Hi, schools and hobby clubs keep asking us for a small six-axis robot arm that is built and moves like the factory ones but sits on a desk next to a laptop. They'd use it for lessons: pick and place with pauses, indoors, children's hands nearby, so no cable on the outside for fingers to catch. It has to carry 250 g at 270 mm reach, repeat to ±0.5 mm, run each joint at 100°/s or better, and swing at least 140° each way at the base. Keep it under 1.2 kg and within 120 x 110 mm of desk. The customer can fasten it down.

It also has to work with things they already own. The M5Stack Basic controller (54 mm square, 17 mm thick) goes in the base with its screen, three keys and side sockets in reach. An Atom Lite (24 mm square, 9.5 mm thick) goes on the arm for the user's tool, with its key and USB-C socket in reach. Supply is a 12 V, 5 A adapter, so 60 W. Tools fix on with toy-brick pins (4.8 mm holes, 8 mm grid) or four M2.5 screws on a 30 mm circle.

We'd sell about 3,000 a year, and parts plus assembly should stay under $260. We're plastic moulders with a small bench line: people with screwdrivers and a hand press. Our machines take three side slides in a mould at most.

**Design reasoning**

**What 250 g at 270 mm asks of each joint**

The worst case is the arm stretched out level. The payload gives 0.25 × 9.81 × 0.270 = 0.66 N m at the shoulder. I allow 0.5 kg for everything beyond the shoulder, centred about 120 mm out, which adds 0.59 N m. J2 therefore needs about 1.25 N m. The same sum gives about 0.65 N m at the elbow (J3) and 0.19 N m at the wrist pitch (J5). The roll (J4) also sees 0.19 N m when the wrist is bent square. J1 carries no weight in turning, only about 0.03 kg m² of inertia.

The base also wants to tip. With the arm out over the back edge, 48 mm from the axis, arm and payload pull with about 0.9 N m, and the base and turntable resist with 0.2 N m. No light base stands by itself, so the foot gets four 4.3 mm holes, and its underside gets eight toy-brick pin holes.

**Motors in the joints**

Motors in the base with belts up the arm would lighten the links, but they need belts through two moving joints and tensioning by hand. The gain is small: the elbow's 58 g servo adds only 0.058 × 9.81 × 0.096 = 0.055 N m at the shoulder. A further 2:1 stage would also halve 120°/s to 60°/s. Strain-wave reducers would remove play, but six of them would use up the cost aim by themselves.

So each joint has a bought bus servo with metal gears and an encoder on its output, in three sizes:
- **J1, J2, J3:** 1.0 N m lasting, 2.9 N m stall. J2 exceeds its lasting rating at full stretch and is back to 1.0 N m with the arm 37° above level.
- **J4, J5:** 0.28 N m lasting, 0.87 N m stall, against 0.19 N m.
- **J6:** 0.15 N m lasting, 0.44 N m stall. This holds the full payload up to 61 mm off the flange's axis.

A second servo at the shoulder would cure J2, but it would cost another 58 g unit and fill the side where the supply lead enters.

**Lengths, and a wrist that stays slim**

The arm divides into 96 mm from shoulder to elbow, 108.5 mm along the forearm with its roll axis 8 mm off the elbow, and 65.5 mm from wrist to tool face. J4, J5 and J6 cross at one point, which keeps the position sums solvable in closed form.

A forearm of 107.5 mm would miss the reach by 0.7 mm, and would leave only 0.4 mm of plastic between each front screw well and the J4 hub's relief. The last millimetre lies in there, with a hub longer by as much, and makes it 1.4 mm.

The nose is 39.4 mm across, so 17.7 mm in radius inside its 2 mm wall. The J4 size of servo reaches 24 mm from its shaft and doesn't fit. The mini servo's far corner lies at √(15.5² + 6²) = 16.6 mm and does. It runs on 6 V, so a step-down module sits beside the J5 servo.

**Two cheeks at every pitch joint**

Hanging each link from its servo's shaft would save a cheek and a bearing, but the shaft would take all side load and the lead would have to pass outside. Instead each link sits between two cheeks. One is bolted to the servo's horn. The other holds a 25 x 32 x 4 mm bearing on a hollow idler whose 11.6 mm bore passes the lead's connector, 10.7 mm over its corners.

The link runs about 0.7 mm from each cheek. The horn's pilot stands only 0.4 mm proud, so a closed link slides in between fixed cheeks and then moves over until the pilot enters its cheek. The forearm's tail swings 43.6 mm about the elbow, so the upper arm's body stops about 47 mm below that axis.

**Getting torque into plastic**

At stall the large spline carries 2.9 / 0.0028 = about 1,030 N on some 14 mm² of tooth flank, or 71 MPa. ABS yields near 40 MPa, so horns and hubs are turned from aluminium 6061. From horn to cheek the torque goes through two 3 mm dowels at 7.5 mm radius: 193 N each, 20 MPa on 3.2 mm of ABS. The screws only clamp, so creep under their heads doesn't loosen the drive.

The links themselves are lightly stressed. The 2.2 mm floors of the two elbow cheeks, 41 mm deep, see about 1 MPa at 1.25 N m. Moulded ABS is enough, and aluminium links would add cost for strength that isn't needed.

**Rolling joints and one lead**

J1 turns on a 40 x 52 x 7 mm bearing. The 1.25 N m of tipping is a 27 N couple on its 46 mm ball circle, against a 3.4 kN rating. J4 and J6 use the same bearing as the idlers.

A slip ring would allow endless turning, which nobody asked for. The lead lies instead in a coil round the hub's neck, one and a quarter turns at J1 and nearly three at J4, and passes through a hole in the hub. The trunk to J2–J6 is 18 AWG. If every servo stalled they would draw about 10.8 A, so the controller has to hold the sum under 5 A.

**Controllers in the base and forearm**

The display module screws to a bent steel bracket, which also carries the base board on 24 mm standoffs. Windows on the left open to the module's sockets, and the jack is on the right. The Atom plugs onto a small board in the forearm, behind a 20 mm window with a notch for its USB-C plug. The board brings out a gripper socket and a pin row.

**What the moulds ask**

At 3,000 a year, moulding suits the shells: seventeen different ABS pieces and an acetal idler. Upper arm, forearm and head split on their mid-plane, because a crosswise servo can't enter a closed tube. Turntable and wrist fork stay in one piece for stiffness, with two slides each. The base needs all three. Most outer walls have 0.6° to 2° of draft.

Four closed bearing seats are bored after moulding and six dowel holes reamed, since these fits are tighter than a moulding holds. Both brackets are laser-cut and bent, which saves two moulds. One shoulder cover and one wrist cover each fit both sides. The elbow's screws aren't symmetrical, so its covers are handed.

**Building and servicing it**

The J1 drive goes into the base from below, then the controller unit and the bottom cover. The turntable bolts on from above. Each split link is wired and closed on the bench, slid between its cheeks, dowelled and screwed. Bearing and idler then go in over the lead, and the lead is coupled under a cover. For repair, both covers come off and the lead uncouples; once the idler, the horn's screws and the dowels are out, the link comes away with its wiring whole.

**Check against the brief**

- **Reach 270 mm:** met; the most is 96 + √(108.5² + 8²) + 65.5 = 270.3 mm from shoulder axis to tool face, with the wrist bent about 4° to bring its joints into one line.
- **250 g payload:** met for short moves, by the torque sums above and with the load's centre at the tool face. At full stretch J2 is 25% over its lasting rating, so it can't hold there for long. The brake it still needs must carry the load in pauses. J5 passes its lasting rating too once the load's centre lies more than about 35 mm beyond the face.
- **±0.5 mm:** doubtful, and to be tested. Half an encoder count at J2, J3 and J5 already adds up to 0.39 mm, and to 0.44 mm with J1's 0.21 mm sideways, before gear play. J1 to J3 need finer encoders and their play taken up.
- **100°/s:** 120°/s by the servos' rating; what is left of it at J2's 1.25 N m must be read from the maker's curve, and is to be tested at full payload.
- **Base swing:** met, ±160°. The coil's life is to be tested.
- **Mass:** about 1.0 kg by estimate, without the brakes, which leaves them 0.2 kg; to be weighed with them.
- **Desk space:** met, 107.6 x 97.2 mm.
- **60 W supply:** to be tested; it depends on the torque limits, which must first be worked out and set so that servos and controllers together stay under 5 A.
- **Controllers, tool face, hidden cables:** met for the display module (in a 54.6 mm window), the Atom (its key is clear once the elbow opens 20° from its forward-folded end), the tool face (nine 4.8 mm holes 8 mm apart, four M2.5 inserts on a 30 mm circle) and the arm's own cables, missed for a powered tool's lead, which runs outside from the forearm's socket. It must run inside to a socket at the flange; room for it at J4, and for a coil at J6, where servo and hub stand only 2.5 mm apart, has to be worked out and may lengthen the head. The Atom's pin layout must be checked on a real module before boards are ordered.
- **Three slides, hand assembly:** met, except that boring the bearing seats, turning the idlers' seats and reaming the dowel holes need machines that the bench line lacks. That work goes to an outside machine shop, ordered before the first batch, and its price into the $260.
- **$260:** not costed; parts, outside work, brakes and assembly have to be priced before moulds are ordered. Bought servos, ABS links, shared covers and bent brackets serve it.

Weak spots: there are no brakes, so the arm may sink when power goes. With children's hands nearby, J2 and J3 need brakes that close without power and hold at least 2 and 1 N m, about 1.5 times the load at full stretch, since they add weight and must also stop a moving arm; their room, mass and cost have to be worked out. There are no hard stops, so a software fault can tear a coil. J1 and J4 need stops just beyond ±160° that withstand a stalled servo; their room beside the coils has to be worked out. Fingers can be caught where the forearm's tail passes within 4 mm of the upper arm's body: J3 at stall presses there with 2.9 / 0.0436 = 67 N. They can also be caught between the upper arm and the turntable, less than 2 mm apart at J2's forward end, and between the head's tail and the wrist fork's root, which pass at 2.3 mm. Each place needs a guard or a lower torque limit, still to be designed. A latching stop button for 5 A at 12 V DC comes in the box. It plugs in between the adapter and the jack, lies within the user's reach and cuts the servos' supply, so without brakes the arm may sink when it is pressed. A controller fed over USB runs on through the stop, so its program must keep the arm still after the button's release until a key is pressed. The arm also runs without the button, so the instructions call for it.

Open points, not yet in the model that follows:
- **Hold up its release:** brakes, hard stops, finger protection at shoulder, elbow and wrist, finer encoders without play, and the tool's inner lead.

design.py (build123d, millimetres) builds the pieces and their assembly, and ends with product, the parts list, where each made piece names the folder of its shop programs. Its other words: bodies: what moves as one, the first standing still; joins: how the copies of a body hold; joints: a tree, each at 0 in the pose drawn; cables: drawn only; order: each copy with the way it comes from, and how far; show: about six seconds of the product at work; stands: false if it is held, hung or bolted down; mounted: what a wall, door or bench holds; yearly: how many are made in a year; spec: the ratings, loads, sizes and flows of such a product; drives: what moves each axis; tools: tool points with their payload; tolerances: datums, sizes and fits that matter, by piece. Part 1 of 3:

FILE: design.py
"""Desktop six-axis arm, 270 mm reach, 250 g payload: moulded shells round six bus servos."""

from collections import namedtuple
from functools import cache
from math import acos, atan2, copysign, cos, degrees, hypot, radians, sin, sqrt, tan

from build123d import *


# Axes. A link's own frame has x forward, y up and z along its pitch axis; the horn is on +z, the idler on -z.
SHOULDER_Z = 136.5
UPPER_ARM_L = 96
FOREARM_L = 108.5
FOREARM_Y = -8  # the roll axis lies beside the elbow axis
WRIST_L = 65.5
POSE = dict(J1=-65, J2=6.5, J3=-9, J4=6.5, J5=-44, J6=-3)
HORN_SIDE, IDLER_SIDE = 1, -1

# Mouldings
WALL, BASE_WALL, RIB = 2, 2.5, 1.2
DRAFT = 1  # outer skins
FINE = 0.6  # ribs, bosses and pockets
CHAMFER = 4.2
SEAM = 0.2  # shadow gap between two shells
TONGUE_H = 1.2
SKIN = 1  # wall left beside a tongue
PLAY = 0.1  # a side, between mouldings and what they locate
JOINT_GAP = 0.7  # between a link and its cheek
ROLL_GAP = 0.5
MARK_W, MARK_L, MARK_DEPTH = 2, 4, 0.4  # zero marks

# Thread-forming screws and their holes
Tapping = namedtuple("Tapping", "d head head_h pilot clear well boss")
ST2 = Tapping(2, 3.8, 1.6, 1.6, 2.3, 4.2, 4)
ST3 = Tapping(2.9, 5.5, 2.4, 2.3, 3.3, 5.9, 5.6)
TUBE_WALL = 1.1
SCREW_FLOOR = 2  # plastic under a head
PILOT_DEPTH = 7.5
POST_Z = -TONGUE_H  # where the posts of two half shells meet

# Splines and horns: 25 teeth; the large horn has four M3 on a 14 circle
# floor: the plastic that is bolted to it; grip: a side on the spline, where the centre screw draws the socket onto the teeth
Horn = namedtuple("Horn", "d square thread clear pilot well spline root collar floor dowel dowel_l dowel_r grip")
LARGE_HORN = Horn(20, 9.9, 3, 3.3, 8.4, 6, 5.9, 5.4, 8, 3.2, 3, 10, 7.5, 0.015)
SMALL_HORN = Horn(16, 8, 2, 2.3, 6.6, 4.4, 4, 3.6, 6, 2.2, 2.5, 8, 5.8, 0.005)
DOWEL_PROUD = 2  # stands out of the cheek, to be pulled by
DOWEL_GRIP, DOWEL_PLAY = 0.02, 0.01  # on the diameter, both reamed: an m6 dowel is tight in the cheek, and slides into the horn, which only the servo's shaft backs
SPLINE_TEETH = 25
COLLAR_Z, SPLINE_Z = 1.5, 3.8  # heights above the servo's face
BROACH_Z, SOCKET_Z, WEB_Z = 3.9, 4.2, 5.2
HORN_Z, HORN_PILOT = 6.5, 0.4
EDGE = 0.3  # lead-in on turned edges

# Bus servos
Servo = namedtuple("Servo", "length width height nose step boss horn")
LARGE_SERVO = Servo(45, 25, 35, 11, 16, 10, LARGE_HORN)
SMALL_SERVO = Servo(34, 20, 23, 10, 12, 9, SMALL_HORN)
MINI_SERVO = Servo(23, 12, 27.5, 7.5, 0, 9, SMALL_HORN)  # the 6 V class of the STS3032, slim enough for the nose
SERVO_BOSS_H = 1.2
LUG_INSET, LUG_T, LUG_WELL = 2.5, 2, 5.5
STEP_DEPTH = 4.6
SERVO_SINK = HORN_Z - JOINT_GAP  # the servo's face under the link's side
PLUG_L, PLUG_W, PLUG_T, PLUG_IN = 7, 7.4, 3.4, 5
PLUG_PITCH, PLUG_GRIP = 8.6, 0.04

# Leads: flat, three fine-stranded cores, drawn round at their thickness
Lead = namedtuple("Lead", "d bend")
TRUNK_WIRE, BUS_WIRE, WRIST_WIRE = Lead(1.9, 6), Lead(1.4, 4.5), Lead(1, 3.5)  # 18, 22 and 26 AWG
DISPLAY_WIRE = Lead(1, 3)  # ten cores of 26 AWG
SPLICE_D, SPLICE_L, SPLICE_X, SPLICE_Z = 6, 14, -19, -17.5  # a sleeved branch of the trunk, under its link's servo

# In-line couplings under the idler-side covers: Micro-Fit 3.0 and PicoBlade, three ways
Coupling = namedtuple("Coupling", "length width height nose grip latch pitch")
TRUNK_COUPLING = Coupling(17, 9.8, 4.4, 7, 7, 3, 3)
WRIST_COUPLING = Coupling(10, 6.1, 4.2, 3, 1.5, 0, 1.25)
SHROUD_T = 0.8
TRUNK_WINDOW = (8.4, 11)  # passes either half of a trunk coupling
SOCKET_RISE, SOCKET_H = 2.5, 6  # bus sockets: the leads of a lying one above its board, the height of a standing one

# Thin-section ball bearings 6808 and 6705
Bearing = namedtuple("Bearing", "bore outer width land lip ball")
BASE_BEARING = Bearing(40, 52, 7, 43, 49, 3)
ARM_BEARING = Bearing(25, 32, 4, 27.4, 30, 1.6)
SEAT_GRIP, HUB_GRIP = 0.08, 0.01  # interference on the diameter, in plastic and on aluminium
LEAD_IN, LEAD_IN_ANGLE = 0.6, 15

# Hubs in the bearings of the three rolling joints
Hub = namedtuple("Hub", "horn bearing neck flange_z seat_z top pilot pilot_h square cable_r cable_d cable_bore")
BASE_HUB = Hub(LARGE_HORN, BASE_BEARING, 11, 11.5, 12.5, 19.5, 10, 1.5, 21, 12.5, 13, 11)
ROLL_HUB = Hub(SMALL_HORN, ARM_BEARING, 8, 9.5, 10.5, 14.5, 6.6, 1, 8, 8, 7.5, 5.5)
FLANGE_HUB = Hub(SMALL_HORN, ARM_BEARING, 10, 2.5, 3.5, 7.5, 6.6, 1, 8, 0, 0, 0)
FLANGE_PEGS, PEG_D, PEG_L = [(9.7, 4), (-9.7, -4)], 2, 2.5  # moulded on the flange, tight in its hub
HUB_FLOOR = 2.5  # plastic that is bolted to a hub
LIP_T = 1.2

# Idlers
BEARING_SINK = 1.3  # behind the cheek's inner face
IDLER_RECESS = 1
IDLER_L = IDLER_RECESS + JOINT_GAP + BEARING_SINK + ARM_BEARING.width + PLAY
IDLER_FLANGE_T = 1.2
IDLER_BORE = 11.6
IDLER_KEY_D = 3
IDLER_SCREW_R, IDLER_SCREWS, IDLER_ANGLE = 8.2, 3, 0
IDLER_BOSS_H = 5.5

# Cheeks and their covers; a cheek's own frame has its axis at the origin and its root toward -x
Cheek = namedtuple("Cheek", "radius length corner inner face screws horn coupling cradle")  # cradle: x, y and angle of the coupling's mouth
SHOULDER = Cheek(24.2, 51, 7, 29, 43.5, ((19.4, 0), (-19, 19), (-19, -19), (-36.4, 19), (-36.4, -19)), LARGE_HORN, TRUNK_COUPLING, (-35, -1, 40))
ELBOW = Cheek(20.5, 77.2, 20.5, 31.4, 44, ((-9.8, 15.4), (-9.8, -15.4), (-54, 15.4), (-57.2, -15.4)), LARGE_HORN, TRUNK_COUPLING, (-43, 0, 0))
WRIST = Cheek(20, 52.8, 0, 19.7, 30.7, ((-10, 15), (-10, -15), (-44, 11.2), (-44, -11.2)), SMALL_HORN, WRIST_COUPLING, (-34, 0, 0))
COVER_T = 5.3
COVER_LIP_H, COVER_LIP_T = 0.8, 1
CHEEK_FLOOR = 2.2
SEAT_WALL, SEAT_H = 1.8, 4.8
HORN_WASHER = (3.2, 7, 0.5)  # ISO 7089 M3: bore, outside, thickness

# Base
BASE_H = 85
DRUM_R, DRUM_DRAFT = 47.8, 2  # at the table
DRUM_EDGE = 2.5
FOOT_BACK, FOOT_FRONT, FOOT_W, FOOT_T, FOOT_CORNER = -48, 59.6, 97.2, 4.5, 8
FOOT_HOLES = [(x, y) for x in (-38.6, 51.4) for y in (-41, 41)]
FOOT_HOLE_D = 4.3
BAY_W, BAY_H, BAY_DRAFT, BAY_CORNER, BAY_BLEND, BAY_EDGE = 65.4, 71.6, 2, 6, 4, 1
DISPLAY_SIZE, DISPLAY_T, DISPLAY_CORNER = 54, 17, 4.5  # M5Stack Basic
DISPLAY_X, DISPLAY_Z, DISPLAY_GAP = 58.5, 40.4, 0.3
DISPLAY_BEVEL = 0.8
DISPLAY_SCREW_PITCH = 36
MBUS_DEPTH, MBUS_PLUG_H = 6, 5  # the 2 x 15 socket in its back, and how far its plug stands out
KEY_PITCH, KEY_DROP, KEY_SIZE = 12, 21.3, (8.4, 5.2)
SIDE_PORT_DEPTH = 6.4  # the module's side ports behind its face
POWER_KEY_RISE, GROVE_DROP, GROVE_BACK = 13, 14.5, 1
HEADER_PITCH, HEADER_PINS, HEADER_DEPTH = 2.54, 15, 12.7
PORT_WINDOW = (47.2, 56, 20, 61.6)  # x from, x to, z from, z to
HEADER_WINDOW = (44.3, 47.6, 20.6, 60)
LABEL_RECESS = (39, 42.3, 20.6, 60)
TOP_WINDOW, TOP_RECESS = (45.7, 48.2, -10.5, 10.5), (49.5, 53.5, -10.5, 10.5)  # x from, x to, y from, y to
PORT_POCKET = (15.5, 38, 38, 64)
PORT_FLOOR_Y = 32
GROVE_Z = (44.6, 57.4)
GROVE_WINDOW = (16.5, 26, 39, 63)  # both HY2.0 sockets, with room for the plugs' latches
JACK_Z, JACK_RISE, JACK_HOLE = 29.5, 6.5, 12
BOARD_T, BOARD_CORNER = 1.6, 1
STANDOFF_D, STANDOFF_L = 4.2, 24  # self-clinching, M3
STANDOFFS = [(y, z) for z in (11, 59.5) for y in (-11.5, 11.5)]
BOARD_X = DISPLAY_X - DISPLAY_T - STANDOFF_L - BOARD_T
BOARD_Y, BOARD_Z = (-20, 29.5), (7, 64)
JACK_TAB_Y, JACK_TAB_W = 33, 12
TRUNK_SOCKET_Z, J1_SOCKET_Z, DISPLAY_SOCKET_Y = 30, 42.6, 3
TRUNK_PEG_D, TRUNK_PEG_IN = 3, 4.6  # the Micro-Fit 3.0 header's peg, and its place behind the mouth
HUB_TOP_Z = BASE_H - 1.5
J1_SERVO_Z = HUB_TOP_Z - BASE_HUB.top
CARRIER_Z = J1_SERVO_Z + 3
CARRIER_EARS = [(x, y) for x in (33, -29) for y in (-17, 17)]
CARRIER_DRAW = 0.2  # the ears stop short of their bosses, so that the screws clamp the bearing's outer ring
CARRIER_SLOT = [(-8, -18), (-3.5, -19.3)]  # the ends of the trunk's slot
SLEEVE_H = 10.5
COLUMNS = [(-21, -29), (-21, 29), (3, -35.5), (3, 35.5)]
COLUMN_Z, COLUMN_WELL, COLUMN_CUP = 70, 8, 1.5
BOTTOM_T = 2
BRICK_D, BRICK_SINK_D, BRICK_SINK, BRICK_PITCH = 4.8, 6.2, 0.8, 8  # toy-brick (Technic) pin holes
BRICK_LEDGE = 7  # the depth at which the bore opens out again, for the pin's lip to catch
BRACKET_T, BRACKET_W, BRACKET_FOOT_Z, BRACKET_TIP_X = 1.2, 46, 5, 28
BRACKET_WINDOW, BRACKET_WINDOW_R, BRACKET_HOLES = (7, 40), 1, (3.4, 3.6)

# Turntable
DECK_R = 44.4
DECK_Z0, DECK_Z1 = BASE_H + ROLL_GAP, 102.5
DECK_SEAM_Z = 97
DECK_SCREWS = [(x, y) for x in (-30, 30) for y in (-22.3, 22.3)]
DECK_RIB_X = 17
DECK_CABLE = (9.5, 92.5)  # x, z
LEAN_FROM = -10  # where the drafted inner face of a one-piece fork has its nominal size

# Upper arm
UPPER_HALF = SHOULDER.inner - JOINT_GAP
UPPER_R, KNEE_R = 24.6, 21.4
KNEE_BEND = 22
ELBOW_RISE = ELBOW.length - ELBOW.radius
KNEE = (ELBOW_RISE * sin(radians(KNEE_BEND)), UPPER_ARM_L - ELBOW_RISE * cos(radians(KNEE_BEND)))
RIDGE = (10, 52, 11.6)  # x, y, r of the circle that the back face runs to
BROW = (32.6, 37.8, 8)  # x, y, r of the round between the front and the top
TOP_SLOPE = 4
J2_SERVO_ANGLE = degrees(atan2(KNEE[1], KNEE[0])) - 180
UPPER_SCREWS = [(32, 38), (15, 39), (-7.8, -15.9)]
KNEE_CABLE = (23.5, 38.5)

# Forearm
FORE_HALF = ELBOW.inner - JOINT_GAP
FORE_R, BARREL_R = 19.7, 20.4
TAIL_X = -22.5
FORE_END = FOREARM_L - WRIST.length - ROLL_GAP
J3_SERVO_ANGLE = 22
J4_SERVO_X = FORE_END - LIP_T - ROLL_HUB.top
FOOT_SCREW_X, FOOT_SCREW_Y = 45, 14.6  # the front screws also clamp the feet of the J4 servo's bracket
FORE_SCREWS = [(-36.6, -13.8), (-31.3, 4.5), *((FOOT_SCREW_X, FOREARM_Y + s * FOOT_SCREW_Y) for s in (1, -1))]
ROLL_FOOT_W, ROLL_FOOT_END, ROLL_WING_Z = 5.4, 47.4, (3, 9, 16)  # wings: their notch, their top and where they have run in
BULKHEAD_X = 42  # keeps the wrist lead's coil off the bracket
ATOM_SIZE, ATOM_T, ATOM_X = 24, 9.5, 28.4  # M5Stack Atom Lite, in a pocket of the far wall
ATOM_WINDOW, ATOM_USB_DEPTH = 20, 2.7
ATOM_PORT = (13.6, 7.5, 3)  # width, depth and draft of the way for a USB-C plug
ATOM_ROWS = [(3 * HEADER_PITCH, -1.5 * HEADER_PITCH, 4), (-3 * HEADER_PITCH, -HEADER_PITCH, 5)]  # x, y, pins
TOOL_BOARD_Z = -(FORE_HALF - SKIN - 2 * PLAY - ATOM_T - HEADER_PITCH)  # its underside
TOOL_BOARD_X, TOOL_BOARD_Y = (-19.5, 13, 40), (-24.6, -13, 4.6)  # an L: leg and body
TOOL_BOARD_SCREWS = [(-16, -19.6), (11.5, -19.6)]
TOOL_IN_X = 2.9  # bus socket
GRIPPER_WINDOW = (-12, -3, -20.5, -10.6)  # x from, x to, z from, z to
PIN_WINDOW = (17.8, 33.8, -21.4, -17)

# Wrist fork, head and flange
FORK_ROOT_X = -35
FORK_ACCESS_D = 17
HEAD_HALF = WRIST.inner - JOINT_GAP
HEAD_R, HEAD_TAIL_X, HEAD_TAIL_R, HEAD_EDGE = 24.2, -10, 22.7, 2
NOSE_R, NOSE_START, NOSE_END = 19.7, 11, 47.6
NOSE_RELIEF_R = 22  # so far the nose is cut back to the head's sides, for the cheeks' straight edges at the ends of its swing
J6_SERVO_X = NOSE_END - LIP_T - FLANGE_HUB.top
HEAD_SCREWS = [(x, s * y) for x, y in ((-20, 14), (33, 12)) for s in (1, -1)]
J5_RIBS, J6_RIBS = (-12, 2), (15.5, 26.5)
STRAP_X, STRAP_SPAN, STRAP_SIZE, STRAP_T = 21, 22, (7, 28), 0.4  # the spring strap over the J6 servo
STRAP_PRESS = 0.3  # how far the servo bows it
STRAP_Z = STRAP_PRESS - MINI_SERVO.nose
REGULATOR = (12.2, 4, 18)  # the J6 servo's 6 V supply, beside the J5 servo
FLANGE_L = WRIST_L - NOSE_END - ROLL_GAP
FLANGE_EDGE = 0.7
FLANGE_WELL, FLANGE_WELL_DEPTH = 4.4, 6.1
INSERT_R, INSERT_D, INSERT_L, INSERT_THREAD = 15, 3.5, 4, 2.5  # four M2.5 on a 30 circle, moulded in
INSERT_RELIEF = 1.5  # room for a screw's tip
FLANGE_MARK = (-4.6, -13.8)


# ---------------------------------------------------------------- outlines and drafted features
def lean(height, draft=FINE):
    return abs(height) * tan(radians(draft))


def polar(r, angle, centre=(0, 0)):
    return centre[0] + r * cos(radians(angle)), centre[1] + r * sin(radians(angle))


def square(pitch):
    return [(x * pitch / 2, y * pitch / 2) for x in (1, -1) for y in (1, -1)]


def belt(*circles):
    """The outline that a belt takes round circles (x, y, r), listed anticlockwise."""
    pairs = list(zip(circles, circles[1:] + circles[:1]))
    normals = [degrees(atan2(b[1] - a[1], b[0] - a[0]) - acos((a[2] - b[2]) / hypot(b[0] - a[0], b[1] - a[1]))) for a, b in pairs]
    with BuildSketch() as outline:
        with BuildLine():
            for k, (a, b) in enumerate(pairs):
                start, sweep = normals[k - 1], (normals[k] - normals[k - 1]) % 360
                ThreePointArc(*(polar(a[2], start + sweep * f, a) for f in (0, 0.5, 1)))
                Line(polar(a[2], normals[k], a), polar(b[2], normals[k], b))
        make_face()
    return outline.sketch


def arch(x, y, r, end):
    """A half round about (x, y) whose sides run along x to a square end."""
    way = 1 if x > end else -1
    with BuildSketch() as outline:
        with BuildLine():
            ThreePointArc((x, y - way * r), (x + way * r, y), (x, y + way * r))
            Polyline((x, y + way * r), (end, y + way * r), (end, y - way * r), (x, y - way * r))
        make_face()
    return outline.sketch


def plate(x0, x1, y0, y1, corner=0, grow=0):
    with BuildSketch() as outline:
        with Locations(((x0 + x1) / 2, (y0 + y1) / 2)):
            Rectangle(abs(x1 - x0) + 2 * grow, abs(y1 - y0) + 2 * grow)
        if corner:
            fillet(vertices(), corner + grow)
    return outline.sketch


def centred(size, at=(0, 0), corner=0, grow=0):
    return plate(at[0] - size[0] / 2, at[0] + size[0] / 2, at[1] - size[1] / 2, at[1] + size[1] / 2, corner, grow)


def disc(r, at=(0, 0)):
    with BuildSketch() as outline:
        with Locations(at):
            Circle(r)
    return outline.sketch


def drafted(outline, z0, z1, draft=0):
    """The outline drawn from z0 to z1, up or down; it narrows on its way by the draft."""
    with BuildPart() as solid:
        face = outline.face()
        extrude(face if face.normal_at().Z > 0 else -face, abs(z1 - z0), dir=(0, 0, 1), taper=draft)
        if z1 < z0:
            mirror(about=Plane.XY, mode=Mode.REPLACE)
    return Pos(0, 0, z0) * solid.part


def pin(d, z0, z1, at=(0, 0), grow=0):
    """A round boss or hole that is d across at z0 and widens toward z1 by the draft."""
    plane, h = Plane((*at, z0), x_dir=(1, 0, 0), z_dir=(0, 0, 1 if z1 > z0 else -1)), abs(z1 - z0)
    return Solid.make_cone(d / 2, d / 2 + lean(h, grow), h, plane) if grow else Solid.make_cylinder(d / 2, h, plane)


def pilot(d, mouth, floor, at):
    """A drafted hole for a thread-forming screw."""
    return pin(d - lean(mouth - floor), floor, mouth, at, FINE)


def bearing_seat(bearing, shoulder, mouth):
    """Bored after moulding; the lead-in and the way up to it are moulded."""
    d, way = bearing.outer - SEAT_GRIP, copysign(1, mouth - shoulder)
    return [pin(d, shoulder, mouth), pin(d, mouth - way * LEAD_IN, mouth, grow=LEAD_IN_ANGLE), pin(d + 2 * lean(LEAD_IN, LEAD_IN_ANGLE), mouth, mouth + way * WALL * 2, grow=FINE)]


def lead_collar(hub):
    """Stands on the link and lines the hub's hole; tight at its root, it also keys the link. In the hub's frame."""
    return pin(hub.cable_d + SEAT_GRIP - 2 * lean(hub.top - hub.flange_z), hub.flange_z, hub.top + SKIN, (hub.cable_r, 0), FINE)


def lead_bore(hub):
    return pin(hub.cable_bore, hub.top + HUB_FLOOR + SKIN, hub.flange_z, (hub.cable_r, 0), FINE)


def rib(x0, x1, y0, y1, tip, root):
    """A rib or pocket that has these sizes at its tip and widens toward its root."""
    return drafted(plate(x0, x1, y0, y1, grow=lean(root - tip)), root, tip, FINE)


def web(a, b, width, tip, root):
    """A rib with round ends from a to b."""
    r = width / 2 + lean(root - tip)
    return drafted(belt((*a, r), (*b, r)), root, tip, FINE)


def slab(outline, z0, z1, edge, square_end=None):
    """A drafted slab whose outer edge is chamfered, except along a square end at that x."""
    with BuildPart() as solid:
        add(drafted(outline, z0, z1, DRAFT))
        top = faces().sort_by(Axis.Z)[-1 if z1 > z0 else 0]
        chamfer([e for e in top.edges() if square_end is None or abs(e.center().X - square_end) > 1], edge)
    return solid.part


def inner_edge(edge, wall):
    return edge - wall * (2 - sqrt(2))


def turned(*corners):
    """A solid of revolution about z through corners (r, z)."""
    with BuildPart() as solid:
        with BuildSketch(Plane.XZ):
            Polygon(*corners, align=None)
        revolve(axis=Axis.Z)
    return solid.part


ALONG_X = Rot(0, 90, 0)  # z of a feature along x of the piece
UPRIGHT = Rot(90, 0, 0)  # y of a feature along z of the piece, z along -y
FLIP = Rot(180, 0, 0)


# ---------------------------------------------------------------- cheeks and covers
def seam_of(cheek):
    return cheek.face - COVER_T


def cheek_outline(cheek, z, inset=0, longer=0):
    """The outline at z, drawn in by inset; a square root may run longer."""
    inset += (z - cheek.inner) * tan(radians(DRAFT))
    r, corner = cheek.radius - inset, cheek.corner - inset
    if not cheek.corner:
        return arch(0, 0, r, inset - cheek.length - longer)
    x, y = cheek.corner - cheek.length, cheek.radius - cheek.corner
    return belt((0, 0, r), *([(x, y, corner), (x, -y, corner)] if y else [(x, 0, corner)]))


def toward_wall(cheek, at):
    """The point of the cheek's wall that lies nearest to a screw."""
    reach = cheek.radius - WALL / 2
    return (reach, 0) if at[0] > 0 else (at[0], reach if at[1] > 0 else -reach)


@cache
def cheek_room(cheek, side):
    """The pocket under a cover, with the cover's bosses and the bearing's seat left standing."""
    top, floor = side * seam_of(cheek), side * (cheek.inner + CHEEK_FLOOR)
    with BuildPart() as room:
        add(drafted(cheek_outline(cheek, abs(top), WALL), top, floor, FINE))
        if side == HORN_SIDE and cheek.horn.floor > CHEEK_FLOOR:
            add(pin(cheek.horn.d + 2 * WALL, cheek.inner + cheek.horn.floor, floor, grow=FINE), mode=Mode.SUBTRACT)
        if side == IDLER_SIDE:
            seat_top, r = side * (cheek.inner + SEAT_H), ARM_BEARING.outer / 2 + SEAT_WALL
            add(pin(2 * r, seat_top, floor), mode=Mode.SUBTRACT)
            if cheek.radius - WALL < r + 1:  # the seat runs into the wall
                add(drafted(plate(cheek.screws[0][0], cheek.radius, -cheek.radius, cheek.radius), seat_top, floor), mode=Mode.SUBTRACT)
        add([web(at, toward_wall(cheek, at), ST2.boss, top, floor) for at in cheek.screws if cheek.corner or at[0] > FORK_ROOT_X], mode=Mode.SUBTRACT)
    return room.part


def cheek_seat(cheek):
    return ARM_BEARING, IDLER_SIDE * (cheek.inner + BEARING_SINK), IDLER_SIDE * (cheek.inner + SEAT_H)


def cradle_place(cheek):
    """On the floor of the idler-side pocket: z toward the cover, the socket along +x and the plug along -x."""
    x, y, angle = cheek.cradle
    return Pos(x, y, IDLER_SIDE * (cheek.inner + CHEEK_FLOOR)) * Rot(0, 0, angle) * FLIP


def cradle(cheek):
    """A frame that nips the coupling's socket; its low ends pass under the plug and the lead, and take their pull."""
    size = cheek.coupling
    low = SHROUD_T - PLAY
    y, end = size.width / 2 - PLUG_GRIP + lean(size.height) + RIB / 2, RIB / 2 - PLUG_GRIP + lean(low)
    ribs = [web((-end, s * y), (size.length + end, s * y), RIB, size.height, -SKIN) for s in (1, -1)] + [web((x, -y), (x, y), RIB, low, -SKIN) for x in (-end, size.length + end)]
    return [cradle_place(cheek) * part for part in ribs]


def dowels(horn):
    return [(s * horn.dowel_r, 0) for s in (1, -1)]


def cheek_holes(cheek, side):
    """Pilots of the cover's screws, and the horn's bolt circle and dowel holes or the bearing's seat."""
    top, inner = side * seam_of(cheek), side * (cheek.inner - PLAY)
    holes = [pilot(ST2.pilot, top, side * (cheek.inner + SKIN + 0.1), at) for at in cheek.screws]
    if side == HORN_SIDE:
        holes += [pin(cheek.horn.dowel - DOWEL_GRIP, inner, top, at) for at in dowels(cheek.horn)]
        return holes + [pin(cheek.horn.pilot + 2 * PLAY, inner, top), *(pin(cheek.horn.clear, inner, top, at) for at in square(cheek.horn.square))]
    return holes + [pin(ARM_BEARING.lip, inner, top, grow=FINE), *bearing_seat(*cheek_seat(cheek))]


def fork_gap(cheek, root):
    """The room between the cheeks of a one-piece fork: drafted along x, with a flat seat for the horn."""
    half, tip = cheek.inner + lean(cheek.radius + 10 - LEAN_FROM), cheek.radius + 10
    with BuildPart() as gap:
        add(ALONG_X * drafted(plate(-half, half, -60, 60), tip, root, FINE))
        add(drafted(arch(0, 0, cheek.horn.d / 2 + 0.5, LEAN_FROM - 2), cheek.inner, cheek.inner + 1), mode=Mode.SUBTRACT)
    return gap.part


def cover_holes(cheek, side):
    return [(x, side * y) for x, y in cheek.screws]


def cover(cheek, side=HORN_SIDE):
    """A chamfered lid with a locating lip; the seam lies on z = 0."""
    cheek = cheek._replace(screws=cover_holes(cheek, side))
    seam, end = seam_of(cheek), None if cheek.corner else -cheek.length
    lip = WALL + 1.5 * PLAY
    with BuildPart() as room:
        add(slab(cheek_outline(cheek, seam, lip + COVER_LIP_T), -COVER_LIP_H, COVER_T - WALL, 1.9, end and end + lip + COVER_LIP_T))
        add([pin(ST2.well + 2 * TUBE_WALL, SEAM, COVER_T, at) for at in cheek.screws], mode=Mode.SUBTRACT)
    with BuildPart() as lid:
        add(drafted(cheek_outline(cheek, seam, lip), SEAM, -COVER_LIP_H))
        add([pin(2 * ST2.well, SEAM, -COVER_LIP_H, at) for at in cheek.screws if cheek.corner or at[0] > FORK_ROOT_X], mode=Mode.SUBTRACT)
        add([drafted(plate(x - ST2.well / 2, x + ST2.well / 2, y, 2 * y), SEAM, -COVER_LIP_H) for x, y in cheek.screws if not cheek.corner and x < FORK_ROOT_X], mode=Mode.SUBTRACT)
        add(drafted(cheek_outline(cheek, seam, lip + COVER_LIP_T + 0.02), SEAM, -COVER_LIP_H), mode=Mode.SUBTRACT)
        add(slab(cheek_outline(cheek, seam), SEAM, COVER_T, CHAMFER, end))
        add(room.part, mode=Mode.SUBTRACT)
        add([pin(ST2.well, 0, SEAM, at) for at in cheek.screws])
        add([pin(ST2.well, SCREW_FLOOR, COVER_T, at, FINE) for at in cheek.screws], mode=Mode.SUBTRACT)
        add([pin(ST2.clear, 0, COVER_T, at) for at in cheek.screws], mode=Mode.SUBTRACT)
    return lid.part


def make_shoulder_cover():
    return cover(SHOULDER)


def make_elbow_horn_cover():
    return cover(ELBOW, HORN_SIDE)


def make_elbow_idler_cover():
    return cover(ELBOW, IDLER_SIDE)


def make_wrist_cover():
    return cover(WRIST)


# ---------------------------------------------------------------- what the split links share
def lugs(servo):
    return [(x, s * (servo.width / 2 - LUG_INSET)) for x in (servo.nose - LUG_INSET, servo.nose - servo.length + LUG_INSET) for s in (1, -1)]


def servo_seat(servo, half):
    """Four bosses under the servo's lugs and two ribs that take its flanks."""
    face, root = half - SERVO_SINK, half + 4
    with BuildPart() as seat:
        for x in (-servo.horn.d / 2 - 3.5, servo.nose - servo.length + 3 * LUG_INSET + 0.5):
            add(rib(x - RIB / 2, x + RIB / 2, -45, 45, face - servo.height / 2, root))
        add(rib(-60, 60, -servo.width / 2 - PLAY, servo.width / 2 + PLAY, face + SEAM, -1), mode=Mode.SUBTRACT)
        add([pin(ST2.boss + 0.4, face, root, at, FINE) for at in lugs(servo)])
    return seat.part


def servo_holes(servo, half):
    face = half - SERVO_SINK
    return [pin(servo.horn.d + 1, face, half), *(pilot(ST2.pilot, face, half - SKIN - 0.1, at) for at in lugs(servo))]


IDLER_HOLES = [polar(IDLER_SCREW_R, IDLER_ANGLE + k * 360 / IDLER_SCREWS) for k in range(IDLER_SCREWS)]
IDLER_KEY = polar(IDLER_SCREW_R, IDLER_ANGLE + 180)


def idler_seat(half):
    """The pad and bosses inside the wall that the idler is screwed to."""
    floor = IDLER_RECESS - half
    return [pin(ARM_BEARING.bore + 2 * WALL, floor + WALL, -half), *(pin(ST2.boss + 0.4, floor + IDLER_BOSS_H, -half, at, FINE) for at in IDLER_HOLES)]


def idler_holes(half):
    """The idler's recess, in which a peg that clocks it is left standing, its bore and its pilots."""
    floor = IDLER_RECESS - half
    recess = pin(ARM_BEARING.bore + SEAT_GRIP + 2 * PLAY, floor, -half) - pin(IDLER_KEY_D - 3 * PLAY, floor, PLAY - half, IDLER_KEY)
    return [recess, pin(IDLER_BORE, floor, floor + IDLER_BOSS_H), *(pin(ST2.pilot, floor, floor + IDLER_BOSS_H, at) for at in IDLER_HOLES)]


def shell_posts(screws, side, root, walls=None):
    """Bosses in the horn half and screw tubes in the idler half; tied to the wall."""
    d = ST2.boss if side == HORN_SIDE else ST2.well + 2 * TUBE_WALL
    posts = [pin(d, POST_Z, side * root, at, FINE) for at in screws]
    ties = [web(at, wall, RIB if side == HORN_SIDE else d - 2, POST_Z, side * root) for at, wall in zip(screws, walls or ()) if wall]
    return posts + ties


def shell_holes(screws, side, depths):
    if side == HORN_SIDE:
        return [pilot(ST2.pilot, POST_Z, POST_Z + PILOT_DEPTH, at) for at in screws]
    return [hole for at, depth in zip(screws, depths) for hole in (pin(ST2.well, POST_Z - SCREW_FLOOR, -depth - 6, at, FINE), pin(ST2.clear, 0, -depth, at))]


def add_tongue(outline, side):
    """The horn half gets the tongue and the idler half its rebate; outline is a function of the inset."""
    if side == HORN_SIDE:
        add(drafted(outline(SKIN + PLAY), SEAM, -TONGUE_H))
    else:
        add(drafted(outline(SKIN), 0, -TONGUE_H), mode=Mode.SUBTRACT)


def roll_bore(hub, servo_x, y):
    """The seat of a rolling joint's bearing between its two lips; the halves' screws nip the ring."""
    lip, seat, near = ARM_BEARING.lip / 2, (ARM_BEARING.outer - SEAT_GRIP) / 2, hub.seat_z - PLAY
    back = near - LIP_T - 2 * PLAY
    corners = [(0, back), (lip, back), (lip, near), (seat, near), (seat, hub.top), (lip, hub.top), (lip, hub.top + 4), (0, hub.top + 4)]
    return Pos(servo_x, y) * ALONG_X * turned(*corners)


def roll_servo_room(servo, y, play):
    """The drafted gap in the horn half's ribs that guides a rolling joint's servo in, tail first."""
    return rib(0, 60, y - servo.width / 2 - play, y + servo.width / 2 + play, servo.length - servo.nose, -1)


def zero_mark(x):
    """A short groove that runs back from a gap at x."""
    return arch(x - MARK_L + MARK_W / 2, 0, MARK_W / 2, x + 1)


# ---------------------------------------------------------------- base
def drum_r(z):
    return DRUM_R - lean(z, DRUM_DRAFT)


def through_side(sizes, y0, y1, corner=0, grow=0):
    """A window (x from, x to, z from, z to) that is drawn from y0 to y1 and narrows on its way."""
    return UPRIGHT * drafted(plate(*sizes, corner, grow), -y0, -y1, FINE)


def bay(wall=0):
    with BuildPart() as block:
        add(drafted(plate(0, FOOT_FRONT + 5, -BAY_W / 2, BAY_W / 2, grow=-wall), 0, BAY_H - wall, BAY_DRAFT))
        add(drafted(plate(-5, FOOT_FRONT, -BAY_W, BAY_W, grow=-wall), 0, BAY_H, FINE), mode=Mode.INTERSECT)
        fillet(faces().sort_by(Axis.Z)[-1].edges().filter_by(Axis.X), BAY_CORNER - wall)
        if not wall:
            fillet([e for e in faces().sort_by(Axis.X)[-1].edges() if e.center().Z > 1], BAY_EDGE)
    return block.part


@cache
def base_room():
    """All that the base's walls enclose; the port pocket stands into it."""
    x0, _, z0, _ = PORT_POCKET
    with BuildPart() as room:
        add(pin(2 * (drum_r(BASE_H - BASE_WALL) - BASE_WALL), BASE_H - BASE_WALL, 0, grow=DRUM_DRAFT))
        add(bay(BASE_WALL))
        add(rib(x0 - WALL, 45, PORT_FLOOR_Y - WALL + 0.3, 55, z0 - WALL, BASE_H), mode=Mode.SUBTRACT)
    return room.part


def base_windows(way, grow=0):
    """What is cut through the base's wall from one side: "front", "left" or "right"."""
    if way == "front":
        half = DISPLAY_SIZE / 2 + DISPLAY_GAP
        mark = arch(MARK_L / 2 - BASE_H + DRUM_EDGE + 1, 0, MARK_W / 2 + grow, -BASE_H - 1)
        window = (-DISPLAY_Z - half, -DISPLAY_Z + half, -half, half, DISPLAY_CORNER + DISPLAY_GAP)
        bevel = DISPLAY_X - PLAY + 2 * DISPLAY_BEVEL, DISPLAY_X - PLAY
        return [ALONG_X * drafted(plate(*window, grow), 64, 54), ALONG_X * drafted(plate(*window, grow + 2 * DISPLAY_BEVEL), *bevel, 45),
                ALONG_X * drafted(mark, 50, drum_r(BASE_H) - MARK_DEPTH - grow)]
    if way == "left":
        recess = Pos(0, -BAY_W / 2) * Rot(-BAY_DRAFT, 0, 0) * through_side(LABEL_RECESS, -6, MARK_DEPTH + grow, grow=grow)
        return [through_side(PORT_WINDOW, -36, -26, grow=grow), through_side(HEADER_WINDOW, -36, -26, grow=grow), recess]
    jack = UPRIGHT * pin(JACK_HOLE + 2 * grow, -31, -50, (BOARD_X + BOARD_T + JACK_RISE, JACK_Z), FINE)
    return [through_side(PORT_POCKET, 50, PORT_FLOOR_Y - grow, grow=grow), jack, through_side(GROVE_WINDOW, PORT_FLOOR_Y + 1, PORT_FLOOR_Y - 3, grow=grow)]


def base_top_pocket(grow=0):
    """Cores out the wall above the port pocket; the turntable covers it."""
    x0, _, _, z1 = PORT_POCKET
    with BuildPart() as pocket:
        add(drafted(plate(x0, 25.5, PORT_FLOOR_Y, 45, grow=grow), BASE_H + 1, z1 + WALL - grow, FINE))
        add(pin(2 * (drum_r(BASE_H) - DRUM_EDGE - 0.3 + grow), z1, BASE_H + 1, grow=FINE), mode=Mode.INTERSECT)
    return pocket.part


def foot_outline(inset=0):
    return plate(FOOT_BACK, FOOT_FRONT, -FOOT_W / 2, FOOT_W / 2, FOOT_CORNER, -inset)


BASE_SEAT = (BASE_BEARING, HUB_TOP_Z, BASE_H - SLEEVE_H)


def make_base():
    roof, mouth = BASE_H - BASE_WALL, BASE_H - SLEEVE_H
    reach = (BASE_BEARING.outer / 2 + 1, drum_r(mouth) - BASE_WALL)
    with BuildPart() as base:
        Cone(DRUM_R, drum_r(BASE_H), BASE_H, rotation=(0, 0, 180), align=(Align.CENTER, Align.CENTER, Align.MIN))
        fillet(edges().sort_by(Axis.Z)[-1], DRUM_EDGE)
        add(bay())
        fillet([e for e in edges(Select.NEW) if e.center().Z > 1], BAY_BLEND)
        add(drafted(foot_outline(), 0, FOOT_T, FINE))
        add([base_room(), drafted(foot_outline(WALL), 0, BOTTOM_T)], mode=Mode.SUBTRACT)
        add(drafted(plate(FOOT_BACK + 1.3, FOOT_BACK + 4, -4, 4), 0, BOTTOM_T), mode=Mode.SUBTRACT)  # clears the bottom cover's gate
        # Bearing sleeve, the bosses of the carrier and the bottom cover, and ribs that carry the arm's moment out to the wall
        add(pin(BASE_BEARING.outer + 2 * WALL, mouth, roof, grow=FINE))
        for places, z in ((CARRIER_EARS, CARRIER_Z + WALL + CARRIER_DRAW), (COLUMNS, COLUMN_Z)):
            add([pin(ST3.boss, z, roof, at, FINE) for at in places])
            add([web(*(polar(r, degrees(atan2(at[1], at[0]))) for r in reach), RIB, mouth + 1, roof) for at in places])
            add([pilot(ST3.pilot, z, z + 12.5, at) for at in places], mode=Mode.SUBTRACT)
        add([*bearing_seat(*BASE_SEAT), pin(BASE_BEARING.lip, roof, BASE_H)], mode=Mode.SUBTRACT)
        for way in ("front", "left", "right"):
            add(base_windows(way), mode=Mode.SUBTRACT)
        add([drafted(plate(*TOP_WINDOW), BAY_H + BAY_BLEND, BAY_H - BASE_WALL, FINE), drafted(plate(*TOP_RECESS), BAY_H + 1, BAY_H - MARK_DEPTH), base_top_pocket()], mode=Mode.SUBTRACT)
        add([pin(FOOT_HOLE_D, 0, FOOT_T, at) for at in FOOT_HOLES], mode=Mode.SUBTRACT)
    return base.part


BRACKET_X = DISPLAY_X - DISPLAY_T
BRICK_HOLES = [(BRICK_PITCH * i, BRICK_PITCH * j * s) for s in (1, -1) for i, j in ((-4, 2), (-1, 4), (4, 2))] + [(BRICK_PITCH * i, 0) for i in (-4, 4)]


def brick_hole(at, face, way):
    """A Technic pin's bore, with the recess for its collar at the face."""
    return [pin(BRICK_D, face + way * BRICK_LEDGE, face, at, FINE), pin(BRICK_SINK_D, face + way * BRICK_SINK, face, at, FINE)]


def make_bottom_cover():
    brick_top, rib_top = BRICK_LEDGE + BRICK_SINK, BOARD_Z[0] - 1
    ring = sorted(BRICK_HOLES + COLUMNS, key=lambda at: atan2(at[1], at[0]))
    with BuildPart() as bottom:
        add(drafted(foot_outline(WALL + 3 * PLAY), 0, BOTTOM_T))
        add([pin(COLUMN_WELL + 2 * RIB + 0.2, COLUMN_Z + COLUMN_CUP, BOTTOM_T, at, FINE) for at in COLUMNS])
        add([pin(BRICK_SINK_D + 2 * TUBE_WALL, brick_top, BOTTOM_T, at, FINE) for at in BRICK_HOLES])
        add([web(a, b, RIB, rib_top, BOTTOM_T) for a, b in zip(ring, ring[1:] + ring[:1])])  # takes the pins' pull to the towers
        # Forks with a lead-in for the bracket's foot, which take the push on the keys
        add([rib(BRACKET_X - 7, BRACKET_X + 3, y - 0.7, y + 0.7, BRACKET_FOOT_Z + 3.5, BOTTOM_T) for y in (-17, 17)])
        foot = (BRACKET_X - BRACKET_T, BRACKET_X, -20, 20)
        add([drafted(plate(*foot, grow=2 * PLAY), BRACKET_FOOT_Z + 2, BRACKET_FOOT_Z - 0.5), drafted(plate(*foot, grow=2 * PLAY + 1.5), BRACKET_FOOT_Z + 3.5, BRACKET_FOOT_Z + 2, 45)], mode=Mode.SUBTRACT)
        # The towers' wells, and the cups that find the base's bosses
        add([pin(COLUMN_WELL, COLUMN_Z - SCREW_FLOOR, 0, at, FINE) for at in COLUMNS], mode=Mode.SUBTRACT)
        add([hole for at in COLUMNS for hole in (pin(ST3.clear + 0.2, 0, COLUMN_Z, at), pin(ST3.boss + 4 * PLAY, COLUMN_Z, COLUMN_Z + COLUMN_CUP, at, 30))], mode=Mode.SUBTRACT)
        add([hole for at in BRICK_HOLES for hole in (*brick_hole(at, 0, 1), pin(BRICK_SINK_D, BRICK_LEDGE, brick_top + 1, at, FINE))], mode=Mode.SUBTRACT)
        add([pin(FOOT_HOLE_D + 0.4, 0, BOTTOM_T, at) for at in FOOT_HOLES], mode=Mode.SUBTRACT)
    return bottom.part


def make_servo_carrier():
    top, ring_top = CARRIER_Z + WALL, HUB_TOP_Z - BASE_BEARING.width
    with BuildPart() as carrier:
        ears = [(*CARRIER_EARS[k], r) for k, r in ((0, 5), (1, 5), (3, 6), (2, 6))]
        add([drafted(belt(*ears), CARRIER_Z, top), pin(BASE_BEARING.outer + 3, CARRIER_Z, top)])
        add(pin(BASE_BEARING.outer - 4 * PLAY, ring_top, top, grow=FINE))
        add(pin(BASE_BEARING.lip - 0.6, top, ring_top, grow=FINE), mode=Mode.SUBTRACT)
        add([pin(ST2.boss + 0.4, J1_SERVO_Z, CARRIER_Z, at, FINE) for at in lugs(LARGE_SERVO)])
        # Ribs that take the servo's flanks
        add([rib(x - 0.7, x + 0.7, s * (LARGE_SERVO.width / 2 + 0.15), s * 15.5, J1_SERVO_Z - 5, CARRIER_Z) for x in (-20, 3) for s in (1, -1)])
        add([pin(BASE_HUB.neck + 1, CARRIER_Z, top), *(pin(ST2.pilot, J1_SERVO_Z, top, at) for at in lugs(LARGE_SERVO))], mode=Mode.SUBTRACT)
        add([pin(ST3.clear + 0.2, CARRIER_Z, top, at) for at in CARRIER_EARS], mode=Mode.SUBTRACT)
        add(drafted(belt(*((*at, TRUNK_WINDOW[0] / 2) for at in CARRIER_SLOT)), CARRIER_Z, top), mode=Mode.SUBTRACT)
    return carrier.part


def make_display_bracket():
    t, x, z = BRACKET_T, BRACKET_X, CARRIER_Z
    with BuildPart() as bracket:
        with BuildSketch(Plane.XZ):
            Polygon((x, BRACKET_FOOT_Z), (x, z), (BRACKET_TIP_X, z), (BRACKET_TIP_X, z - t), (x - t, z - t), (x - t, BRACKET_FOOT_Z), align=None)
            fillet(vertices().sort_by_distance((x, z))[0], 2 * t)
            fillet(vertices().sort_by_distance((x - t, z - t))[0], t)
        extrude(amount=BRACKET_W / 2, both=True)
        with BuildSketch(Plane.YZ.offset(x)):
            with Locations((DISPLAY_SOCKET_Y, DISPLAY_Z)):
                RectangleRounded(*BRACKET_WINDOW, BRACKET_WINDOW_R)
            with Locations((0, DISPLAY_Z)), Locations(*square(DISPLAY_SCREW_PITCH)):
                Circle(BRACKET_HOLES[0] / 2)
            with Locations(*STANDOFFS):
                Circle(STANDOFF_D / 2)
        extrude(amount=-t, mode=Mode.SUBTRACT)
        add([pin(BRACKET_HOLES[1], z, z - t, at) for at in CARRIER_EARS[:2]], mode=Mode.SUBTRACT)
    return bracket.part


# ---------------------------------------------------------------- turntable
SHOULDER_CHEEK = Pos(0, 0, SHOULDER_Z) * UPRIGHT * Rot(0, 0, 90)  # in the turntable
TURNTABLE_HUB = Pos(0, 0, J1_SERVO_Z) * Rot(0, 0, 90)
DECK_CORES = [(x, y) for x in (-25.2, 25.2) for y in (-32.4, 32.4)]


def deck_r(z):
    return DECK_R - lean(z - DECK_Z0)


def deck_gap(z):
    return SHOULDER_CHEEK * fork_gap(SHOULDER, z - SHOULDER_Z)

def deck_cable_hole():
    return UPRIGHT * drafted(centred(TRUNK_WINDOW[::-1], DECK_CABLE, 1), -SHOULDER.inner + 1, -SHOULDER.inner - 3)


@cache
def deck_room():
    """The tray under the deck cover, and the gap between the cheeks above it."""
    floor = DECK_Z0 + BASE_WALL
    with BuildPart() as room:
        add(pin(2 * (deck_r(DECK_SEAM_Z) - WALL - lean(DECK_SEAM_Z - floor)), floor, DECK_SEAM_Z, grow=FINE))
        add(pin(4 * DECK_R, DECK_SEAM_Z, SHOULDER_Z + 40))
        add(deck_gap(floor), mode=Mode.INTERSECT)
    return room.part


def make_turntable():
    seam, floor = seam_of(SHOULDER), DECK_Z0 + BASE_WALL
    with BuildPart() as table:
        add(pin(2 * deck_r(DECK_Z1), DECK_Z1, DECK_Z0, grow=FINE))
        shoulders = [UPRIGHT * drafted(plate(-60, 60, 0, DECK_Z1 + 0.2), 0, side * seam, FINE) for side in (1, -1)]  # they fall away outward
        add(shoulders[0] + shoulders[1], mode=Mode.INTERSECT)
        add([SHOULDER_CHEEK * drafted(cheek_outline(SHOULDER, SHOULDER.inner - 1, 0.02), side * (SHOULDER.inner - 1), side * seam, DRAFT) for side in (1, -1)])
        add(pin(BASE_BEARING.land, HUB_TOP_Z, DECK_Z0))
        add([deck_room(), pin(BASE_BEARING.land - 2 * BASE_WALL, HUB_TOP_Z + HUB_FLOOR, floor)], mode=Mode.SUBTRACT)
        # Ribs between the cheeks, and the deck cover's bosses
        add([rib(x - 0.7, x + 0.7, -SHOULDER.inner - 0.5, SHOULDER.inner + 0.5, DECK_SEAM_Z - 1, HUB_TOP_Z + HUB_FLOOR) & pin(2 * DECK_R, DECK_Z0 + 0.5, DECK_Z1) for x in (-DECK_RIB_X, DECK_RIB_X)])
        add([rib(s * DECK_RIB_X, s * (DECK_R - 1.5), -0.7, 0.7, DECK_SEAM_Z - 2, DECK_Z0 + 0.5) for s in (1, -1)])
        add([pin(ST3.boss, DECK_SEAM_Z, floor, at, FINE) for at in DECK_SCREWS])
        for side in (HORN_SIDE, IDLER_SIDE):
            add(SHOULDER_CHEEK * cheek_room(SHOULDER, side), mode=Mode.SUBTRACT)
            add([SHOULDER_CHEEK * hole for hole in cheek_holes(SHOULDER, side)], mode=Mode.SUBTRACT)
        add([*(SHOULDER_CHEEK * part for part in cradle(SHOULDER)), TURNTABLE_HUB * lead_collar(BASE_HUB)])
        holes = [pin(BASE_HUB.pilot + 2 * PLAY, HUB_TOP_Z, floor), TURNTABLE_HUB * lead_bore(BASE_HUB), deck_cable_hole()]
        holes += [pin(LARGE_HORN.clear, HUB_TOP_Z, floor, at) for at in square(BASE_HUB.square)]
        holes += [pilot(ST3.pilot, DECK_SEAM_Z, floor, at) for at in DECK_SCREWS]
        holes += [pin(3.2, DECK_Z1 - WALL, DECK_Z0, at, FINE) for at in DECK_CORES]
        holes += [ALONG_X * drafted(Rot(0, 0, 180) * zero_mark(DECK_SEAM_Z), DECK_R + 1, deck_r(DECK_SEAM_Z) - MARK_DEPTH)]
        add(holes, mode=Mode.SUBTRACT)
    return table.part


def deck_outline(inset=0):
    half = SHOULDER.inner - lean(SHOULDER_Z + LEAN_FROM - DECK_SEAM_Z) - SEAM - inset
    with BuildSketch() as outline:
        Circle(deck_r(DECK_SEAM_Z) - inset)
        Rectangle(4 * DECK_R, 2 * half, mode=Mode.INTERSECT)
    return outline.sketch


def make_deck_cover():
    rim, top = DECK_SEAM_Z + SEAM, DECK_Z1
    with BuildPart() as room:
        add(drafted(deck_outline(WALL), rim, top - WALL, FINE))
        add([web(at, (at[0] * 1.15, at[1] * 1.3), ST3.well + 3.6, rim, top) for at in DECK_SCREWS], mode=Mode.SUBTRACT)
    with BuildPart() as lid:
        add(drafted(deck_outline(), rim, top, FINE))
        add(room.part, mode=Mode.SUBTRACT)
        add([pin(ST3.boss, DECK_SEAM_Z, rim, at) for at in DECK_SCREWS])
        add([hole for at in DECK_SCREWS for hole in (pin(ST3.well, DECK_SEAM_Z + SCREW_FLOOR, top, at, FINE), pin(ST3.clear, DECK_SEAM_Z, top, at))], mode=Mode.SUBTRACT)
    return lid.part


# ---------------------------------------------------------------- upper arm
ELBOW_CHEEK = Pos(0, UPPER_ARM_L) * Rot(0, 0, 90 + KNEE_BEND)  # in the upper arm
J2_SEAT = Rot(0, 0, J2_SERVO_ANGLE)
BRIDGE_Z = UPPER_HALF - CHAMFER - 0.5


def upper_outline(inset):
    return belt(*((x, y, r - inset) for x, y, r in ((0, 0, UPPER_R), (*KNEE, KNEE_R), RIDGE)))


def stump_outline(inset):
    """All that lies under the body's top, which is cut away for the forearm's tail."""
    x, y, r = BROW
    return belt((x, y, r - inset), (-90, y + lean(x + 90, TOP_SLOPE), r - inset), (-90, -90, r - inset), (x, -90, r - inset))


def upper_stump(side):
    """The top is drawn by the core, so it rises toward the cheek."""
    return drafted(stump_outline(-lean(ELBOW.inner, DRAFT)), side * ELBOW.inner, 0, DRAFT)


def upper_room(side, wall):
    start = -side * 2 * TONGUE_H
    with BuildPart() as room:
        add(slab(upper_outline(wall - lean(start, DRAFT)), start, side * (UPPER_HALF - wall), inner_edge(CHAMFER, wall)))
        add(ELBOW_CHEEK * drafted(cheek_outline(ELBOW, BRIDGE_Z - 4, wall + 0.4), side * (BRIDGE_Z - 4), side * (ELBOW.inner + WALL - wall), DRAFT))
        add(drafted(stump_outline(wall), start, side * (ELBOW.inner + WALL), FINE), mode=Mode.INTERSECT)
    return room.part


def upper_arm_half(side):
    depths = [ELBOW.inner + CHEEK_FLOOR] * 2 + [UPPER_HALF]
    with BuildPart() as room:
        add(upper_room(side, WALL))
        add(shell_posts(UPPER_SCREWS, side, ELBOW.inner + 1), mode=Mode.SUBTRACT)
        add(J2_SEAT * servo_seat(LARGE_SERVO, UPPER_HALF) if side == HORN_SIDE else [J2_SEAT * part for part in idler_seat(UPPER_HALF)], mode=Mode.SUBTRACT)
    with BuildPart() as half:
        add(slab(upper_outline(0), side * SEAM / 2, side * UPPER_HALF, CHAMFER))
        add(ELBOW_CHEEK * drafted(cheek_outline(ELBOW, BRIDGE_Z), side * BRIDGE_Z, side * seam_of(ELBOW), DRAFT))
        add(drafted(plate(-80, 80, -80, 140), 0, side * ELBOW.inner) - upper_stump(side), mode=Mode.SUBTRACT)
        add_tongue(lambda inset: upper_outline(inset) & stump_outline(inset), side)
        add([room.part, ELBOW_CHEEK * cheek_room(ELBOW, side)], mode=Mode.SUBTRACT)
        holes = [ELBOW_CHEEK * hole for hole in cheek_holes(ELBOW, side)] + shell_holes(UPPER_SCREWS, side, depths)
        if side == HORN_SIDE:
            holes += [J2_SEAT * hole for hole in servo_holes(LARGE_SERVO, UPPER_HALF)]
        else:
            add([ELBOW_CHEEK * part for part in cradle(ELBOW)])
            holes += [J2_SEAT * hole for hole in idler_holes(UPPER_HALF)] + [drafted(centred(TRUNK_WINDOW, KNEE_CABLE, 1), -ELBOW.inner + 1, -seam_of(ELBOW))]
        add(holes, mode=Mode.SUBTRACT)
    return half.part


def make_upper_arm_horn_half():
    return upper_arm_half(HORN_SIDE)


def make_upper_arm_idler_half():
    return upper_arm_half(IDLER_SIDE)


# ---------------------------------------------------------------- forearm
J3_SEAT = Rot(0, 0, J3_SERVO_ANGLE)


def forearm_form(side, wall=0):
    start, inset = (-side * 2 * TONGUE_H, wall - lean(2 * TONGUE_H, DRAFT)) if wall else (side * SEAM / 2, 0)
    top, edge = side * (FORE_HALF - wall), inner_edge(CHAMFER, wall)
    with BuildPart() as form:
        add(slab(arch(TAIL_X, FOREARM_Y, FORE_R - inset, FORE_END - inset), start, top, edge, FORE_END - wall))
        r = BARREL_R - inset
        add(Rot(0, 0, -90) * turned((0, start), (r, start), (r - lean(top - start - side * edge, DRAFT), top - side * edge), (r - lean(top - start, DRAFT) - edge, top), (0, top)))
    return form.part


def forearm_windows(grow=0):
    """The gripper's socket and the pin row, in the flat face opposite the barrel."""
    y = FOREARM_Y - FORE_R
    return [UPRIGHT * drafted(plate(*sizes, 0.5, grow), -y + 1, -y - WALL - 1) for sizes in (GRIPPER_WINDOW, PIN_WINDOW)]


def atom_outline(size):
    return centred((size, size), (ATOM_X, FOREARM_Y), 3)


def atom_port(wall=0):
    """The way for a USB-C plug to the Atom's socket, sunk into the far wall and open toward the barrel's side; with wall, the box round it."""
    width, depth, draft = ATOM_PORT
    near, far = FOREARM_Y + ATOM_SIZE / 2 + 0.8, FOREARM_Y + FORE_R + 2
    if wall:
        return rib(ATOM_X - width / 2 - wall, ATOM_X + width / 2 + wall, near + PLAY, far, depth + wall - FORE_HALF, -FORE_HALF)
    return drafted(plate(ATOM_X - width / 2, ATOM_X + width / 2, near, far, grow=lean(depth + 1, draft)), -FORE_HALF - 1, depth - FORE_HALF, draft)


def forearm_half(side):
    root, y, lip_x = side * FORE_HALF, FOREARM_Y, J4_SERVO_X + ROLL_HUB.seat_z - PLAY
    walls = [(TAIL_X + (x - TAIL_X) * 1.12, y + (v - y) * 1.12) if x < 0 else (x, y + (v - y) * 1.2) if side == IDLER_SIDE else None for x, v in FORE_SCREWS]
    with BuildPart() as ribs:  # round the J4 servo and its bearing
        if side == HORN_SIDE:
            back = J4_SERVO_X - SMALL_SERVO.height
            add([rib(x - RIB / 2, x + RIB / 2, y - 25, y + 25, 2 * TONGUE_H, root) for x in (back + 7, back + 16)])
            add(Pos(0, 0, 5 * PLAY) * roll_servo_room(SMALL_SERVO, y, 2 * PLAY), mode=Mode.SUBTRACT)
            add([web((x, v), (end, y + (v - y) * 1.2), width, 0, root) for x, v in FORE_SCREWS[2:] for end, width in ((x, WALL), (lip_x - LIP_T, ST2.boss - 0.6))])
        else:
            add(atom_port(RIB + 0.3))
            add([web((x, v), (lip_x - WALL, v), ST2.boss - 0.6, POST_Z, root) for x, v in FORE_SCREWS[2:]])  # ties the front screw tubes to the bearing's lip
        add(rib(BULKHEAD_X, BULKHEAD_X + RIB, y - 9, y + 9, 0, root))
        add(Pos(BULKHEAD_X, y) * ALONG_X * pin(ROLL_HUB.neck + 1.2, -1, RIB + 1), mode=Mode.SUBTRACT)
        add(rib(lip_x - LIP_T, lip_x - 0.1, y - 25, y + 25, 0, root))
        add([rib(lip_x - 0.5, FORE_END, y + v - RIB / 2, y + v + RIB / 2, 0, root) for v in (-8, 0, 8)])
        add([rib(lip_x - 0.5, FORE_END, y + s * 15.6, y + s * 25, 0, root) for s in (1, -1)])
    with BuildPart() as room:
        add(forearm_form(side, WALL))
        add([ribs.part, *shell_posts(FORE_SCREWS, side, FORE_HALF, walls)], mode=Mode.SUBTRACT)
        if side == HORN_SIDE:
            add(J3_SEAT * servo_seat(LARGE_SERVO, FORE_HALF), mode=Mode.SUBTRACT)
        else:
            add([J3_SEAT * part for part in idler_seat(FORE_HALF)] + [pin(ST2.boss + 0.4, TOOL_BOARD_Z, root, at, FINE) for at in TOOL_BOARD_SCREWS], mode=Mode.SUBTRACT)
    with BuildPart() as half:
        add(forearm_form(side))
        add(drafted(plate(lip_x - WALL - 1, FORE_END - SKIN, y - FORE_R + SKIN, y + FORE_R - SKIN), 0, side * SEAM))  # the halves close on the bearing
        add_tongue(lambda inset: arch(TAIL_X, y, FORE_R - inset, lip_x - WALL) + disc(BARREL_R - inset), side)
        add([room.part, roll_bore(ROLL_HUB, J4_SERVO_X, y)], mode=Mode.SUBTRACT)
        holes = shell_holes(FORE_SCREWS, side, [FORE_HALF] * 4)
        if side == HORN_SIDE:
            holes += [J3_SEAT * hole for hole in servo_holes(LARGE_SERVO, FORE_HALF)] + [Pos(0, y) * drafted(zero_mark(FORE_END - 0.5), root, root - MARK_DEPTH)]
            holes += [pin(ST2.boss + 1, POST_Z, POST_Z + BRACKET_T, at) for at in FORE_SCREWS[2:]]  # the bracket's feet lie on these bosses
        else:
            holes += [J3_SEAT * hole for hole in idler_holes(FORE_HALF)] + forearm_windows()
            pocket = atom_outline(ATOM_SIZE + 6 * PLAY) + centred((ATOM_PORT[0] + SKIN, 1.4), (ATOM_X, y + ATOM_SIZE / 2))
            holes += [drafted(pocket, root + SKIN, root + WALL + 0.1), drafted(atom_outline(ATOM_WINDOW), root, root + SKIN), atom_port()]
            holes += [pilot(ST2.pilot, TOOL_BOARD_Z, TOOL_BOARD_Z - PILOT_DEPTH + 1, at) for at in TOOL_BOARD_SCREWS]
        add(holes, mode=Mode.SUBTRACT)
    return half.part


def make_forearm_horn_half():
    return forearm_half(HORN_SIDE)


def make_forearm_idler_half():
    return forearm_half(IDLER_SIDE)


def roll_bracket_outline(foot):
    """Half of the J4 bracket's plate as (y, z) about the roll axis; the wing ends at z = foot."""
    half, (notch, top, waist) = SMALL_SERVO.width / 2, ROLL_WING_Z
    inner, outer = FOOT_SCREW_Y - ROLL_FOOT_W / 2, FOOT_SCREW_Y + ROLL_FOOT_W / 2
    return [(half, -SMALL_SERVO.nose), (half, notch), (inner, notch), (inner, foot), (outer, foot), (outer, top), (half, waist), (half, SMALL_SERVO.length - SMALL_SERVO.nose)]
